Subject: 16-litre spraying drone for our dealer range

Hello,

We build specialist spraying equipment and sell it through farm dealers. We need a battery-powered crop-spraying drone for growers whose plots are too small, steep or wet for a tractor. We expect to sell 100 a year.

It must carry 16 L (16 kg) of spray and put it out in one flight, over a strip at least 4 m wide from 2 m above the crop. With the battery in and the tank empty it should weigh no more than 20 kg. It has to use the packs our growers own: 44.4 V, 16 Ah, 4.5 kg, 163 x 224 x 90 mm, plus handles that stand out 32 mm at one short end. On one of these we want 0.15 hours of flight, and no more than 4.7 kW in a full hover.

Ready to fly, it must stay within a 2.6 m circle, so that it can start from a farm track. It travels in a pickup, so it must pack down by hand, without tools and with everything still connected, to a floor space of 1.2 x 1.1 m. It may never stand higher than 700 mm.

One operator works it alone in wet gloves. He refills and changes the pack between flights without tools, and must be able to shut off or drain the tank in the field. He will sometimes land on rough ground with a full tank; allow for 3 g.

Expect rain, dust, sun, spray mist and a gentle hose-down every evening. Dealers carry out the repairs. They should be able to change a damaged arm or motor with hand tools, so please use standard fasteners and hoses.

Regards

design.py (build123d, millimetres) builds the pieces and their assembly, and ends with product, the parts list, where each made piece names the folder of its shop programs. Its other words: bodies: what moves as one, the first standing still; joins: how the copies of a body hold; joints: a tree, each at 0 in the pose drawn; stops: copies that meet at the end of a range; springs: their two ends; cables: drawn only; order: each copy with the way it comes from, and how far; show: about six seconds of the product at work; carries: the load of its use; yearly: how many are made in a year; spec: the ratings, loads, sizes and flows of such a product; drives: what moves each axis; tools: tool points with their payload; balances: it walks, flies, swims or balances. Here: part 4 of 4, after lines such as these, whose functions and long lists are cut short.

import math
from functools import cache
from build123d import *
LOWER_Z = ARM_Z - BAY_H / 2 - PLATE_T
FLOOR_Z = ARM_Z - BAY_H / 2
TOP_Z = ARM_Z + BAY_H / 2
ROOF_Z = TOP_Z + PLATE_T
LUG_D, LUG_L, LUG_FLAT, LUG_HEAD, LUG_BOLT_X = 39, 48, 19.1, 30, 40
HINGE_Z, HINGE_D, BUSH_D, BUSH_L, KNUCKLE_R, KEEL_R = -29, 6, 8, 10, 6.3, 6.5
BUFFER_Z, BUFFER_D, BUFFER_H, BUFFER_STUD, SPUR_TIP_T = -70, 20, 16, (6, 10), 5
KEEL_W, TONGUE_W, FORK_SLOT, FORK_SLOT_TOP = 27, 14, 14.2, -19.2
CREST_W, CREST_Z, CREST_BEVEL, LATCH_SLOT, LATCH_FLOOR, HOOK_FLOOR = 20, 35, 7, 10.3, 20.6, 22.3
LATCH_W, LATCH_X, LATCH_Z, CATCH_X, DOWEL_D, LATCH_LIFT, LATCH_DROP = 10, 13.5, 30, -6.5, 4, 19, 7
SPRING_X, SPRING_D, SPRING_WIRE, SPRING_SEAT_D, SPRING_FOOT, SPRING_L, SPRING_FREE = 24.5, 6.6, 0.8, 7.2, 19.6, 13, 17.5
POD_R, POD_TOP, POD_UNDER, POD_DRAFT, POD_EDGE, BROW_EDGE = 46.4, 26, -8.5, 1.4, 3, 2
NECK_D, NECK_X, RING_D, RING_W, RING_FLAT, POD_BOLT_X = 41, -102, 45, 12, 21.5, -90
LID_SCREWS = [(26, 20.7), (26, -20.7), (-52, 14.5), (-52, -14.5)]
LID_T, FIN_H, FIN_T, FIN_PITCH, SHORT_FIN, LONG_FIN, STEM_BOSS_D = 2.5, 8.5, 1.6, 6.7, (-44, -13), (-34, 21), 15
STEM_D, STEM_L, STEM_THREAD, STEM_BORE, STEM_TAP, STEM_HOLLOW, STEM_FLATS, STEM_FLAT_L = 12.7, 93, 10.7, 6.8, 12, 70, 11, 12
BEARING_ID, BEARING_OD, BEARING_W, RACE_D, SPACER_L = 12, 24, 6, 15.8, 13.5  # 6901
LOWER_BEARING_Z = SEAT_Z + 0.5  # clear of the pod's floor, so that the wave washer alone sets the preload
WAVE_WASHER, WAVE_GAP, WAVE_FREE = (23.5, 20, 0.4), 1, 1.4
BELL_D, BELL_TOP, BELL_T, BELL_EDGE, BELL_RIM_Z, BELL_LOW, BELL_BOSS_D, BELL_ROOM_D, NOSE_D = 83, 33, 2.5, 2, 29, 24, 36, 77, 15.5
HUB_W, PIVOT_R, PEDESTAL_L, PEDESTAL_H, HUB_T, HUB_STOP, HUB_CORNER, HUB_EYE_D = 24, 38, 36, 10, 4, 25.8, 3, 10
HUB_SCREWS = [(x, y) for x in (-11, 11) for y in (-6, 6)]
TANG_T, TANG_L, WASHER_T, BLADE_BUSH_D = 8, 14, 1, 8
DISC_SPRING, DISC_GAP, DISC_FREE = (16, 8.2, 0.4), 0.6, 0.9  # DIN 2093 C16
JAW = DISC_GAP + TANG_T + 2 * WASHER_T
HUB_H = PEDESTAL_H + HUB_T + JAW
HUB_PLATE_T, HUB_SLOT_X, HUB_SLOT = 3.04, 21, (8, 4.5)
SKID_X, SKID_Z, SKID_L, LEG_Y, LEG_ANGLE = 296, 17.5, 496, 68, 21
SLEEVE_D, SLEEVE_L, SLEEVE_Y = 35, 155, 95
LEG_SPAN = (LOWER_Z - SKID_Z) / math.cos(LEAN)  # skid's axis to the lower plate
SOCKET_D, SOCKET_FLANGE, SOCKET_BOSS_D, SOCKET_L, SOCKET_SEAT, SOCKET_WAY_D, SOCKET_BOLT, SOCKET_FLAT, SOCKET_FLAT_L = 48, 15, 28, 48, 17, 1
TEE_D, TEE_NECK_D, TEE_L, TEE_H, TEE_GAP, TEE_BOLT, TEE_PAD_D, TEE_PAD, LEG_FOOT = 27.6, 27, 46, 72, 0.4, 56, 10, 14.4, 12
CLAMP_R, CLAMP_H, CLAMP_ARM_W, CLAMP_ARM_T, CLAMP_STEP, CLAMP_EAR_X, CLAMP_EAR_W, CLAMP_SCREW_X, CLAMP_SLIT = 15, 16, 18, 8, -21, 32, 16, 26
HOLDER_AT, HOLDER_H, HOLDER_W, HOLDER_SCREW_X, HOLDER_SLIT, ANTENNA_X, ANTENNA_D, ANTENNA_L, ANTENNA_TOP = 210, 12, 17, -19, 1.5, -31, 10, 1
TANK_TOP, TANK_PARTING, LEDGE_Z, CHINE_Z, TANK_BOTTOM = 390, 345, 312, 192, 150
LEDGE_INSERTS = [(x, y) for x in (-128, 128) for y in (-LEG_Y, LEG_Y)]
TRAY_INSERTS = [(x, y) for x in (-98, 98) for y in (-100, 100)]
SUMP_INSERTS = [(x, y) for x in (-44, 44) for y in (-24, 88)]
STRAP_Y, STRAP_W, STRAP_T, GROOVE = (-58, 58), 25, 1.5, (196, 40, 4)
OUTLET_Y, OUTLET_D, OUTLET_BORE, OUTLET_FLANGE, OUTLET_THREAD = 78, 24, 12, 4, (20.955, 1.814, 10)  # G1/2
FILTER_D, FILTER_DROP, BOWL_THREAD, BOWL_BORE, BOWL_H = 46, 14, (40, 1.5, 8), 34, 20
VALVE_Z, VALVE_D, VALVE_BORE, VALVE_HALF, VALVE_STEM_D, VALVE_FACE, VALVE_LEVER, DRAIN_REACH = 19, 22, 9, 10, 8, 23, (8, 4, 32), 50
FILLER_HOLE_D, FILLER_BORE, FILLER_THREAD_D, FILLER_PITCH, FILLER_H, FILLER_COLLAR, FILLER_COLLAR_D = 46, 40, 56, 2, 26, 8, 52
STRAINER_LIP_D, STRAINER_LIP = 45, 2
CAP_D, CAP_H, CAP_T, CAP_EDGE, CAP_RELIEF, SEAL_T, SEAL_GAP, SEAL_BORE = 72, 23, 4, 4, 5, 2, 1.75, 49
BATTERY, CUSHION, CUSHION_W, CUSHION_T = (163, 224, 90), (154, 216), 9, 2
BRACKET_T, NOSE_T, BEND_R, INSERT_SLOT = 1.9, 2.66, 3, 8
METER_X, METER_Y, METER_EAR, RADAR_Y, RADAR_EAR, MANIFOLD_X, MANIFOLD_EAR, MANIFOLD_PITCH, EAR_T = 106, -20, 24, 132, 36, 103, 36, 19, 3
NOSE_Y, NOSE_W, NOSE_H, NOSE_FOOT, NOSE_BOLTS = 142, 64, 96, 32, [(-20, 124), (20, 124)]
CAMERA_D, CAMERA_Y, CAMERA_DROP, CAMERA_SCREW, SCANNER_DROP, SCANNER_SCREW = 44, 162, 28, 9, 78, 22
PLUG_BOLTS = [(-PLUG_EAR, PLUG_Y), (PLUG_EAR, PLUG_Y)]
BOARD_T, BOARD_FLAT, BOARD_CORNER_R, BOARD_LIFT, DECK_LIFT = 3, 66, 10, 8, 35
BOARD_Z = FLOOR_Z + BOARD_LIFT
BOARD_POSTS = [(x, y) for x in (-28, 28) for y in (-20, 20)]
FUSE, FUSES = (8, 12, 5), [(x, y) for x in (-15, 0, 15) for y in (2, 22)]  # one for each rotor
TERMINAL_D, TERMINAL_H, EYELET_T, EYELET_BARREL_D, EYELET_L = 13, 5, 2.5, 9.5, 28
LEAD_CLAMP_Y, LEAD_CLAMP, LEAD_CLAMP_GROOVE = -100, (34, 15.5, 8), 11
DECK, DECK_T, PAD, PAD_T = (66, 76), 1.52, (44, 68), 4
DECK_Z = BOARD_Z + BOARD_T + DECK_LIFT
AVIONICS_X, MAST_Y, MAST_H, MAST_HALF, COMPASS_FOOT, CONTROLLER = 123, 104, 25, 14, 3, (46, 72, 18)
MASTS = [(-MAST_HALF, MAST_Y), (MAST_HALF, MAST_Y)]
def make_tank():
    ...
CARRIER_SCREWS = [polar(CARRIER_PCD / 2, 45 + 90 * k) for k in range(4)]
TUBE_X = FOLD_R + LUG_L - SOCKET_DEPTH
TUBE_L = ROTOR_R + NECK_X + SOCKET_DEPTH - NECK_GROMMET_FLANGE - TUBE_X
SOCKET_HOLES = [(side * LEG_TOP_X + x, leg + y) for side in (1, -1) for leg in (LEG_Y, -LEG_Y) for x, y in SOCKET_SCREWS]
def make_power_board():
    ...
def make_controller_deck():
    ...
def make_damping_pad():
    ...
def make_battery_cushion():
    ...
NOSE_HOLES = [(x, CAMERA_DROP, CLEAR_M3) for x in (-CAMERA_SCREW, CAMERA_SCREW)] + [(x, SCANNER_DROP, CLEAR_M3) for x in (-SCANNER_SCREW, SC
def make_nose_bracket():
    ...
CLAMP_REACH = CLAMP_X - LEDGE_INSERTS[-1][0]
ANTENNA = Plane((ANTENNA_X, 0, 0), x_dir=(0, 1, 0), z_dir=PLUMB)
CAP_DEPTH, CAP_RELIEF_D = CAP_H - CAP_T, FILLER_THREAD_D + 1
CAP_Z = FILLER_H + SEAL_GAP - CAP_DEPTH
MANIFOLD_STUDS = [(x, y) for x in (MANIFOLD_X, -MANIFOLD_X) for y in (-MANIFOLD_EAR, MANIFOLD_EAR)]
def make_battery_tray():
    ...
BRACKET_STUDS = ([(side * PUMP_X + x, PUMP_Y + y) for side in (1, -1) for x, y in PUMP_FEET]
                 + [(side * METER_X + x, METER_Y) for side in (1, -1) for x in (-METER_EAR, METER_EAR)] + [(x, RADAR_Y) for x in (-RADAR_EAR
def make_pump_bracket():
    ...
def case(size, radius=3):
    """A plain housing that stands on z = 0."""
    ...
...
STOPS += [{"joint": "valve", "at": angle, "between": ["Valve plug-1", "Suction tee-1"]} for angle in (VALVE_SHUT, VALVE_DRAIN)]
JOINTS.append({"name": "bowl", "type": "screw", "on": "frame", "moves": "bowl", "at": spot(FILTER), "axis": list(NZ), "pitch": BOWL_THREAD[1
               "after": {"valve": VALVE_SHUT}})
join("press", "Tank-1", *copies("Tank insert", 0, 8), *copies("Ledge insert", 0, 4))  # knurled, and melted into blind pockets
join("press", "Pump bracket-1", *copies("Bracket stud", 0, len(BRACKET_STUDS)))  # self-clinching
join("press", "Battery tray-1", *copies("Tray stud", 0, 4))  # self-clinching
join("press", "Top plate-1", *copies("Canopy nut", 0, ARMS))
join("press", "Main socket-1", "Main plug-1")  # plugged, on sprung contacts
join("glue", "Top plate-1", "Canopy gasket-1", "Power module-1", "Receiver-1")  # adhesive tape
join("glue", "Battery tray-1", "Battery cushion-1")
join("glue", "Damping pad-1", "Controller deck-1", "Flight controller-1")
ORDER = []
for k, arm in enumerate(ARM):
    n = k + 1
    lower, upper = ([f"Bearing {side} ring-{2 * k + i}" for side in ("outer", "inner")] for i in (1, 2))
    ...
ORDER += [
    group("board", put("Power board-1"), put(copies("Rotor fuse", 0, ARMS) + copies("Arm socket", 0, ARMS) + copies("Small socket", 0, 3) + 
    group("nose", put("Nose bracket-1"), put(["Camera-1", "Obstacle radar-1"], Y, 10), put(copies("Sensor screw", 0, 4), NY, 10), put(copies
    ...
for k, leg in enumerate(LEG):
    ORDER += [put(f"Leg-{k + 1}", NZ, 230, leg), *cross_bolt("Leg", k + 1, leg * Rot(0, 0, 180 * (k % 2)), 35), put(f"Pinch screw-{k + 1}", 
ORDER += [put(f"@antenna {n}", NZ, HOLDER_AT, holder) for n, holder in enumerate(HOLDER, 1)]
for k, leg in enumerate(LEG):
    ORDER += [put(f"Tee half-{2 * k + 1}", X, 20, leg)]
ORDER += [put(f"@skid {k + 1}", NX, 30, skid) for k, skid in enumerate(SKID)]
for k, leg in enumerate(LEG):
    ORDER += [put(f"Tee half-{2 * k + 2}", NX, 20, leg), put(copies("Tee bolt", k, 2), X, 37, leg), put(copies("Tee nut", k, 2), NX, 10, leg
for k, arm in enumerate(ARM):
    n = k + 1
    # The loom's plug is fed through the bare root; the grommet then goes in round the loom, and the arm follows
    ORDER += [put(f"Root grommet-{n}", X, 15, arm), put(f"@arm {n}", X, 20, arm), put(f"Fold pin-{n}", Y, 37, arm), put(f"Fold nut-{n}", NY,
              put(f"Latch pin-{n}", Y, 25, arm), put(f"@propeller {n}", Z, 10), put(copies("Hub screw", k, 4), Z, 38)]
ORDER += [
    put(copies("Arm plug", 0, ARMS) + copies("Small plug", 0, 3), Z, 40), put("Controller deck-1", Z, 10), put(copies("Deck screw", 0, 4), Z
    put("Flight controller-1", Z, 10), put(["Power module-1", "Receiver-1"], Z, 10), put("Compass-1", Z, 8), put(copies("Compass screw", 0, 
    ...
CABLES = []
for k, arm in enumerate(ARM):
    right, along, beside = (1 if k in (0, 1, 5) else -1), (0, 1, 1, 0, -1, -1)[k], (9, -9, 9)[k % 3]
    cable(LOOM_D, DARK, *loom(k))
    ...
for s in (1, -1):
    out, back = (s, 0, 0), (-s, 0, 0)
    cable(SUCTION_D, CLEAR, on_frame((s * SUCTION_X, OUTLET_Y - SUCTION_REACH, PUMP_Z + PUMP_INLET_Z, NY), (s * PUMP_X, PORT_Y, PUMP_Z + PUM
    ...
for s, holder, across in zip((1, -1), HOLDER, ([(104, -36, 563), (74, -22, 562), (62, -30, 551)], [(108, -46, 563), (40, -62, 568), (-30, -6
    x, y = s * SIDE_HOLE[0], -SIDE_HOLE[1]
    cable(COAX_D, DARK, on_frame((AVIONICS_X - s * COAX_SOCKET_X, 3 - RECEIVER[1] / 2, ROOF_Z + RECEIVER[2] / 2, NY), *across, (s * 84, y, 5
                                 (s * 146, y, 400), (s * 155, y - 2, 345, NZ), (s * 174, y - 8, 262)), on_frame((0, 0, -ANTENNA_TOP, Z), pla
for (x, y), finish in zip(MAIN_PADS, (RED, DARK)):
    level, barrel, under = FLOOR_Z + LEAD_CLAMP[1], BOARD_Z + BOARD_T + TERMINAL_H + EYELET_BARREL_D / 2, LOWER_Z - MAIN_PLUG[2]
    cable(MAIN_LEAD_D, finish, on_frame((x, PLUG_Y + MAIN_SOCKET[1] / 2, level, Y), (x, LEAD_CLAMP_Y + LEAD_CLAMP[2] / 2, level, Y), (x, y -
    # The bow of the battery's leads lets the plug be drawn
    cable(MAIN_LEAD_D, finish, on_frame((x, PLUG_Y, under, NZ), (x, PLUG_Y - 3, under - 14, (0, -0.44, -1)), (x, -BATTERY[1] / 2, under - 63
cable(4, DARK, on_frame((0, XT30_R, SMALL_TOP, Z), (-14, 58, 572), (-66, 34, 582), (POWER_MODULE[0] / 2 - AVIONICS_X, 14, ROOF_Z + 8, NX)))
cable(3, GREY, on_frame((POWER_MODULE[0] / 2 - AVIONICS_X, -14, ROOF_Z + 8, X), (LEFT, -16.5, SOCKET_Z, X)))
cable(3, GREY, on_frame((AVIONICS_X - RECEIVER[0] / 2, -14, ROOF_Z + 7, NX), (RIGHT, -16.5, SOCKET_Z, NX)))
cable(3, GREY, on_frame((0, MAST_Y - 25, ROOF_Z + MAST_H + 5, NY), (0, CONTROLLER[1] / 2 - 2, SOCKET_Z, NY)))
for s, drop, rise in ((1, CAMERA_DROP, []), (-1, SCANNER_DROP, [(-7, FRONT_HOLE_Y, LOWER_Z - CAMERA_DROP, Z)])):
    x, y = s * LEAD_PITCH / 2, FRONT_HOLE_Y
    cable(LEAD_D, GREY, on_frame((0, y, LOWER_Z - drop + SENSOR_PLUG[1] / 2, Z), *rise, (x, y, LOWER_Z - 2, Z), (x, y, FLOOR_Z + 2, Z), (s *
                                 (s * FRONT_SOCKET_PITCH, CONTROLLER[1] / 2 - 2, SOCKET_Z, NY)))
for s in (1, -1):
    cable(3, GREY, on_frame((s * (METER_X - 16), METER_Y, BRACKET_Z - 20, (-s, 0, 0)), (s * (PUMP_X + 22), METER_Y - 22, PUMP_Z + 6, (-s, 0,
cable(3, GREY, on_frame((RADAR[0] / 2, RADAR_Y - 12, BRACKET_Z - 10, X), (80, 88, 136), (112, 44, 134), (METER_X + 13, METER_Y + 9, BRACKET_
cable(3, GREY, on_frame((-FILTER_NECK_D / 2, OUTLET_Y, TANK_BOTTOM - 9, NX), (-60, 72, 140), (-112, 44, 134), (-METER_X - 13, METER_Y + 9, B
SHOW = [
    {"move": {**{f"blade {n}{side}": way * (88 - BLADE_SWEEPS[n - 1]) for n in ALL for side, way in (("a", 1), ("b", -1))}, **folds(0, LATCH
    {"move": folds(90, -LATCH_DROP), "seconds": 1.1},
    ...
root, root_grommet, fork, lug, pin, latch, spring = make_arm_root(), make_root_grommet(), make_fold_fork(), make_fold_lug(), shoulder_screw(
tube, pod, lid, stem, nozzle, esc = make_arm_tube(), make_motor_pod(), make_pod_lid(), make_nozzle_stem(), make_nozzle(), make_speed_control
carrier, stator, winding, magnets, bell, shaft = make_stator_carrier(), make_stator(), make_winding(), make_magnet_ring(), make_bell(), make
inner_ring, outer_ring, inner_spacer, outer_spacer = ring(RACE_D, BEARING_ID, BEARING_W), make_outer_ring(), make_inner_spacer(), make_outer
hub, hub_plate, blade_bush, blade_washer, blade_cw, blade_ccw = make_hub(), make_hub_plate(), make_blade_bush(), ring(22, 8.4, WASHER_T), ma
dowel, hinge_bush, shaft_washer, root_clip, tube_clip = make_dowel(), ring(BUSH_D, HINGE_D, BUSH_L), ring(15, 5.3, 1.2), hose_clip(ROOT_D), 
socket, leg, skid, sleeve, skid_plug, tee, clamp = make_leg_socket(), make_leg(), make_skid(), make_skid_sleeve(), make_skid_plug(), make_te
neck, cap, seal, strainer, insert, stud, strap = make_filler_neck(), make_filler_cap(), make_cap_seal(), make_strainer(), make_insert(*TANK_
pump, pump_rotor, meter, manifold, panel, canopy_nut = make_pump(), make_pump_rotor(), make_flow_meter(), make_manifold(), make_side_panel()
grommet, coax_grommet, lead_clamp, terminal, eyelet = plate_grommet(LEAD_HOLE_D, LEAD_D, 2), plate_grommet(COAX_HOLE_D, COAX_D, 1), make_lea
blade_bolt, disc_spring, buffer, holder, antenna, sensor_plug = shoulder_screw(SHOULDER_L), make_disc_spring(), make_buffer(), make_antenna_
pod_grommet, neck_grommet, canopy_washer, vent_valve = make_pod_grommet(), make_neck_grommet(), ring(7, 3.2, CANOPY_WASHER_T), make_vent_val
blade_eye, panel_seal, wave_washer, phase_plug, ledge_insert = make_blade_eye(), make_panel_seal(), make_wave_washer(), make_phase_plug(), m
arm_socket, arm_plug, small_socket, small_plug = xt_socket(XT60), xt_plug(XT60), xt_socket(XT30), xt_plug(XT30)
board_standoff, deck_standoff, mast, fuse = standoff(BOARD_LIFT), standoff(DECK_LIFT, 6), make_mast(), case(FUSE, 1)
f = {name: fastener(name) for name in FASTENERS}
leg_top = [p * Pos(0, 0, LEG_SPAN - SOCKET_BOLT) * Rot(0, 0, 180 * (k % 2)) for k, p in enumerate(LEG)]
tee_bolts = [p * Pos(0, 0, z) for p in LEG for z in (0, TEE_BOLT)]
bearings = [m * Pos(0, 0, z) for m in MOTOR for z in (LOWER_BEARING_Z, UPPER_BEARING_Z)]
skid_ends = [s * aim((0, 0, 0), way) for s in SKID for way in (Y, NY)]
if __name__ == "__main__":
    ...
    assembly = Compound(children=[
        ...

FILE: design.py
        *[p * aim((CATCH_X, -CREST_W / 2, LATCH_Z), Y) * dowel for p in FOLD],  # Catch pin
        *[p * aim((-KEEL_R, 0, BUFFER_Z), X) * buffer for p in FOLD],  # Buffer
        *[p * aim((0, KEEL_W / 2, HINGE_Z), Y) * pin for p in FOLD],  # Fold pin
        *[p * aim((0, -KEEL_W / 2, HINGE_Z), NY) * f["Fold nut"] for p in FOLD],  # Fold nut
        *[p * lug for p in FOLD],  # Fold lug
        *[p * aim((0, -BUSH_L / 2, HINGE_Z), Y) * hinge_bush for p in FOLD],  # Hinge bush
        *[p * aim((LUG_BOLT_X, LUG_FLAT, 0), Y) * f["Lug bolt"] for p in FOLD],  # Lug bolt
        *[p * aim((LUG_BOLT_X, -LUG_FLAT, 0), NY) * f["Lug nut"] for p in FOLD],  # Lug nut
        *[p * Pos(LATCH_X, 0, LATCH_Z) * latch for p in FOLD],  # Latch
        *[p * aim((LATCH_X, -CREST_W / 2, LATCH_Z), Y) * dowel for p in FOLD],  # Latch pin
        *[p * Pos(SPRING_X, 0, SPRING_FOOT) * spring for p in FOLD],  # Latch spring
        *[a * Pos(TUBE_X, 0, 0) * tube for a in ARM],  # Arm tube
        *[a * Pos(TUBE_CLIP_X, 0, 0) * tube_clip for a in ARM],  # Tube hose clip

        *[m * pod for m in MOTOR],  # Motor pod
        *[m * aim((POD_BOLT_X, RING_FLAT, 0), Y) * f["Pod bolt"] for m in MOTOR],  # Pod bolt
        *[m * aim((POD_BOLT_X, -RING_FLAT, 0), NY) * f["Pod nut"] for m in MOTOR],  # Pod nut
        *[m * pod_grommet for m in MOTOR],  # Pod grommet
        *[a * aim((TUBE_X + TUBE_L, 0, 0), X) * neck_grommet for a in ARM],  # Neck grommet
        *[p * lid for p in LID],  # Pod lid
        *[p * aim((x, y, -LID_T), NZ) * f["Lid screw"] for p in LID for x, y in LID_SCREWS],  # Lid screw
        *[p * esc for p in LID],  # Speed controller
        *[p * PHASE_SOCKET.location * phase_plug for p in LID],  # Phase plug
        *[p * stem for p in STEM],  # Nozzle stem
        *[p * Pos(0, 0, -STEM_L) * nozzle for p in STEM],  # Nozzle
        *[m * carrier for m in MOTOR],  # Stator carrier
        *[m * aim((x, y, POD_UNDER), NZ) * f["Carrier screw"] for m in MOTOR for x, y in CARRIER_SCREWS],  # Carrier screw
        *[m * stator for m in MOTOR],  # Stator
        *[m * winding for m in MOTOR],  # Winding
        *[p * outer_ring for p in bearings],  # Bearing outer ring
        *[p * inner_ring for p in bearings],  # Bearing inner ring
        *[m * Pos(0, 0, LOWER_BEARING_Z + BEARING_W + WAVE_GAP) * outer_spacer for m in MOTOR],  # Outer spacer
        *[m * Pos(0, 0, LOWER_BEARING_Z + BEARING_W + WAVE_GAP / 2) * wave_washer for m in MOTOR],  # Wave washer
        *[m * Pos(0, 0, LOWER_BEARING_Z + BEARING_W) * inner_spacer for m in MOTOR],  # Inner spacer
        *[m * shaft for m in MOTOR],  # Motor shaft
        *[m * aim((0, 0, LOWER_BEARING_Z), NZ) * shaft_washer for m in MOTOR],  # Shaft washer
        *[m * aim((0, 0, LOWER_BEARING_Z - 1.2), NZ) * f["Shaft screw"] for m in MOTOR],  # Shaft screw
        *[h * Pos(0, 0, -BELL_TOP) * bell for h in HUB],  # Bell
        *[m * magnets for m in MOTOR],  # Magnet ring

        *[h * hub for h in HUB],  # Hub
        *[h * Pos(0, 0, HUB_H) * hub_plate for h in HUB],  # Hub plate
        *[h * Pos(x, y, HUB_H + HUB_PLATE_T) * f["Hub screw"] for h in HUB for x, y in HUB_SCREWS],  # Hub screw
        *[p * blade_bush for p in PIVOT],  # Blade bush
        *[p * disc_spring for p in PIVOT],  # Disc spring
        *[p * Pos(0, 0, z) * blade_washer for p in PIVOT for z in (DISC_GAP, JAW - WASHER_T)],  # Blade washer
        *[p * Pos(0, 0, JAW + HUB_PLATE_T) * blade_bolt for p in PIVOT],  # Blade bolt
        *[p * aim((0, 0, -HUB_T), NZ) * f["Blade nut"] for p in PIVOT],  # Blade nut
        *[p * blade_cw for i, p in enumerate(BLADE) if i // 2 % 2 == 0],  # Blade CW
        *[p * blade_ccw for i, p in enumerate(BLADE) if i // 2 % 2 == 1],  # Blade CCW
        *[p * blade_eye for p in BLADE],  # Blade eye

        *[p * Pos(0, 0, LEG_SPAN) * socket for p in LEG],  # Leg socket
        *[Pos(x, y, FLOOR_Z) * f["Socket screw"] for x, y in SOCKET_HOLES],  # Socket screw
        *[p * Pos(0, 0, LEG_FOOT) * leg for p in LEG],  # Leg
        *[p * aim((0, SOCKET_FLAT, 0), Y) * f["Leg bolt"] for p in leg_top],  # Leg bolt
        *[p * aim((0, -SOCKET_FLAT, 0), NY) * f["Leg nut"] for p in leg_top],  # Leg nut
        *[p * Rot(0, 0, half) * tee for p in LEG for half in (0, 180)],  # Tee half
        *[p * aim((TEE_PAD, 0, 0), X) * f["Tee bolt"] for p in tee_bolts],  # Tee bolt
        *[p * aim((-TEE_PAD, 0, 0), NX) * f["Tee nut"] for p in tee_bolts],  # Tee nut
        *[s * skid for s in SKID],  # Skid
        *[p * Pos(0, 0, SLEEVE_Y) * sleeve for p in skid_ends],  # Skid sleeve
        *[p * Pos(0, 0, SKID_L / 2) * skid_plug for p in skid_ends],  # Skid plug
        *[p * clamp for p in CLAMP],  # Tank clamp
        *[p * aim((CLAMP_SCREW_X, CLAMP_EAR_W / 2, -CLAMP_H / 2), Y) * f["Pinch screw"] for p in CLAMP],  # Pinch screw
        *[p * aim((-CLAMP_REACH, 0, -CLAMP_ARM_T), NZ) * f["Tank screw"] for p in CLAMP],  # Tank screw
        *[p * holder for p in HOLDER],  # Antenna holder
        *[p * aim((HOLDER_SCREW_X, HOLDER_W / 2, 0), Y) * f["Holder bolt"] for p in HOLDER],  # Holder bolt
        *[p * aim((HOLDER_SCREW_X, -HOLDER_W / 2, 0), NY) * f["Holder nut"] for p in HOLDER],  # Holder nut
        *[p * ANTENNA.location * antenna for p in HOLDER],  # Antenna

        WORLD * make_tank(),  # Tank-1
        *[aim((x, y, z), way) * insert for places, z, way in ((SUMP_INSERTS, TANK_BOTTOM, NZ), (TRAY_INSERTS, TANK_TOP, Z)) for x, y in places],  # Tank insert
        *[aim((x, y, LEDGE_Z), NZ) * ledge_insert for x, y in LEDGE_INSERTS],  # Ledge insert
        *[p * neck for p in FILLER],  # Filler neck
        *[p * Pos(0, 0, FILLER_H - STRAINER_LIP) * strainer for p in FILLER],  # Strainer
        *[p * Pos(0, 0, CAP_Z) * cap for p in FILLER],  # Filler cap
        *[p * Pos(0, 0, CAP_Z + CAP_DEPTH - SEAL_T) * seal for p in FILLER],  # Cap seal
        *[p * Pos(0, 0, CAP_Z + CAP_DEPTH) * vent_valve for p in FILLER],  # Vent valve
        Pos(0, OUTLET_Y, TANK_BOTTOM) * make_tank_outlet(),  # Tank outlet-1
        FILTER * make_suction_tee(),  # Suction tee-1
        FILTER * Pos(0, 0, VALVE_Z) * make_valve_plug(),  # Valve plug-1
        FILTER * Pos(0, 0, -FILTER_DROP) * make_filter_bowl(),  # Filter bowl-1

        Pos(0, 0, BRACKET_Z) * make_pump_bracket(),  # Pump bracket-1
        *[aim((x, y, BRACKET_Z), NZ) * f["Bracket screw"] for x, y in SUMP_INSERTS],  # Bracket screw
        *[aim((x, y, TANK_BOTTOM), NZ) * stud for x, y in BRACKET_STUDS],  # Bracket stud
        *[aim((x, y, BRACKET_Z - EAR_T), NZ) * f["Bracket nut"] for x, y in BRACKET_STUDS],  # Bracket nut
        *[p * pump for p in PUMP],  # Pump
        *[p * pump_rotor for p in PUMP],  # Pump rotor
        *[Pos(x, METER_Y, BRACKET_Z) * FLIP * meter for x in (METER_X, -METER_X)],  # Flow meter
        Pos(0, RADAR_Y, BRACKET_Z) * FLIP * make_terrain_radar(),  # Terrain radar-1
        Pos(0, 0, TANK_TOP) * make_battery_tray(),  # Battery tray-1
        *[Pos(x, y, TRAY_Z) * f["Tray screw"] for x, y in TRAY_INSERTS],  # Tray screw
        *[Pos(x, y, TANK_TOP) * stud for x, y in MANIFOLD_STUDS],  # Tray stud
        *[s * Pos(MANIFOLD_X, 0, TRAY_Z) * manifold for s in SIDE],  # Manifold
        *[Pos(x, y, TRAY_Z + EAR_T) * f["Manifold nut"] for x, y in MANIFOLD_STUDS],  # Manifold nut
        Pos(0, 0, TRAY_Z) * make_battery_cushion(),  # Battery cushion-1
        Pos(0, 0, TRAY_Z + CUSHION_T) * make_battery(),  # Battery-1
        *[Pos(0, y, TANK_TOP) * strap for y in STRAP_Y],  # Strap

        PLUG * make_main_socket(),  # Main socket-1
        PLUG * make_main_plug(),  # Main plug-1
        *[aim((x, y, LOWER_Z), NZ) * f["Plug bolt"] for x, y in PLUG_BOLTS],  # Plug bolt
        *[Pos(x, y, FLOOR_Z) * board_standoff for x, y in BOARD_POSTS],  # Board standoff
        *[aim((x, y, LOWER_Z), NZ) * f["Board screw"] for x, y in BOARD_POSTS],  # Board screw
        Pos(0, 0, BOARD_Z) * make_power_board(),  # Power board-1
        *[p * terminal for p in TERMINAL],  # Main terminal
        *[p * Pos(0, 0, TERMINAL_H) * eyelet for p in TERMINAL],  # Main eyelet
        *[p * Pos(0, 0, TERMINAL_H + EYELET_T) * f["Terminal screw"] for p in TERMINAL],  # Terminal screw
        *[LEAD_CLAMP_AT * Rot(turn, 0, 0) * lead_clamp for turn in (-90, 90)],  # Lead clamp
        aim((0, LEAD_CLAMP_Y, LOWER_Z), NZ) * f["Clamp bolt"],  # Clamp bolt-1
        LEAD_CLAMP_AT * Pos(0, 0, LEAD_CLAMP[1]) * f["Clamp nut"],  # Clamp nut-1
        *[Pos(x, y, BOARD_Z + BOARD_T) * fuse for x, y in FUSES],  # Rotor fuse
        *[p * arm_socket for p in XT60_AT],  # Arm socket
        *[p * arm_plug for p in XT60_AT],  # Arm plug
        *[p * small_socket for p in XT30_AT],  # Small socket
        *[p * small_plug for p in XT30_AT],  # Small plug
        *[Pos(x, y, BOARD_Z + BOARD_T) * deck_standoff for x, y in BOARD_POSTS],  # Deck standoff
        Pos(0, 0, DECK_Z) * make_controller_deck(),  # Controller deck-1
        *[Pos(x, y, DECK_Z + DECK_T) * f["Deck screw"] for x, y in BOARD_POSTS],  # Deck screw
        Pos(0, 0, DECK_Z + DECK_T) * make_damping_pad(),  # Damping pad-1
        Pos(0, 0, CONTROLLER_Z) * make_flight_controller(),  # Flight controller-1
        Pos(-AVIONICS_X, 0, ROOF_Z) * case(POWER_MODULE),  # Power module-1
        Pos(AVIONICS_X, 0, ROOF_Z) * make_receiver(),  # Receiver-1
        *[Pos(x, y, ROOF_Z) * mast for x, y in MASTS],  # Mast
        *[aim((x, y, TOP_Z), NZ) * f["Mast screw"] for x, y in MASTS],  # Mast screw
        Pos(0, MAST_Y, ROOF_Z + MAST_H) * make_compass(),  # Compass-1
        *[Pos(x, y, ROOF_Z + MAST_H + COMPASS_FOOT) * f["Compass screw"] for x, y in MASTS],  # Compass screw
        Pos(0, NOSE_Y, LOWER_Z) * FLIP * make_nose_bracket(),  # Nose bracket-1
        *[aim((x, y, LOWER_Z - NOSE_T), NZ) * f["Nose bolt"] for x, y in NOSE_BOLTS],  # Nose bolt
        *[Pos(x, y, FLOOR_Z) * f["Nose nut"] for x, y in NOSE_BOLTS],  # Nose nut
        Pos(0, NOSE_Y, LOWER_Z - CAMERA_DROP) * make_camera(),  # Camera-1
        SENSOR[1] * make_obstacle_radar(),  # Obstacle radar-1
        *[p * sensor_plug for p in SENSOR],  # Sensor plug
        *[aim((x, NOSE_Y - NOSE_T, LOWER_Z - z), NY) * f["Sensor screw"] for x, z, d in NOSE_HOLES],  # Sensor screw
    ])

product = {
    "name": "Six-rotor spraying drone, 16 L",
    "yearly": 100,
    "pieces": PIECES,
    "bodies": BODIES,
    "joins": JOINS,
    "joints": JOINTS,
    "stops": STOPS,
    "springs": SPRINGS,
    "drives": DRIVES,
    "tools": [{"on": "Tank-1", "at": [0, 0, LEDGE_Z], "payload_kg": 16}],
    "balances": True,
    "cables": CABLES,
    "order": ORDER,
    "show": SHOW,
    "carries": [{"on": ["Tank-1"], "newtons": 160}],
    "spec": {
        "size": [None, None, 630],
        "grams": 20000,
        "volts": 44.4,
        "watts": 4700,
        "run_hours": 0.15,
        "flows": [{"of": "water", "bar": 0.03, "in": [0, OUTLET_Y, TANK_BOTTOM], "out": out, "open": {"valve": opened}, "shut": {"valve": shut}, "bore": 8}
                  for out, opened, shut in ((spot(FILTER, SUCTION_X, 2 - SUCTION_REACH), 0, VALVE_SHUT), (spot(FILTER, DRAIN_REACH - 2, 0, VALVE_Z), VALVE_DRAIN, 0))],
        "loads": [{"on": "Hub-1", "newtons": 144, "way": list(Z), "at": spot(HUB[0], z=HUB_H)}],  # a rotor's peak thrust
    },
}
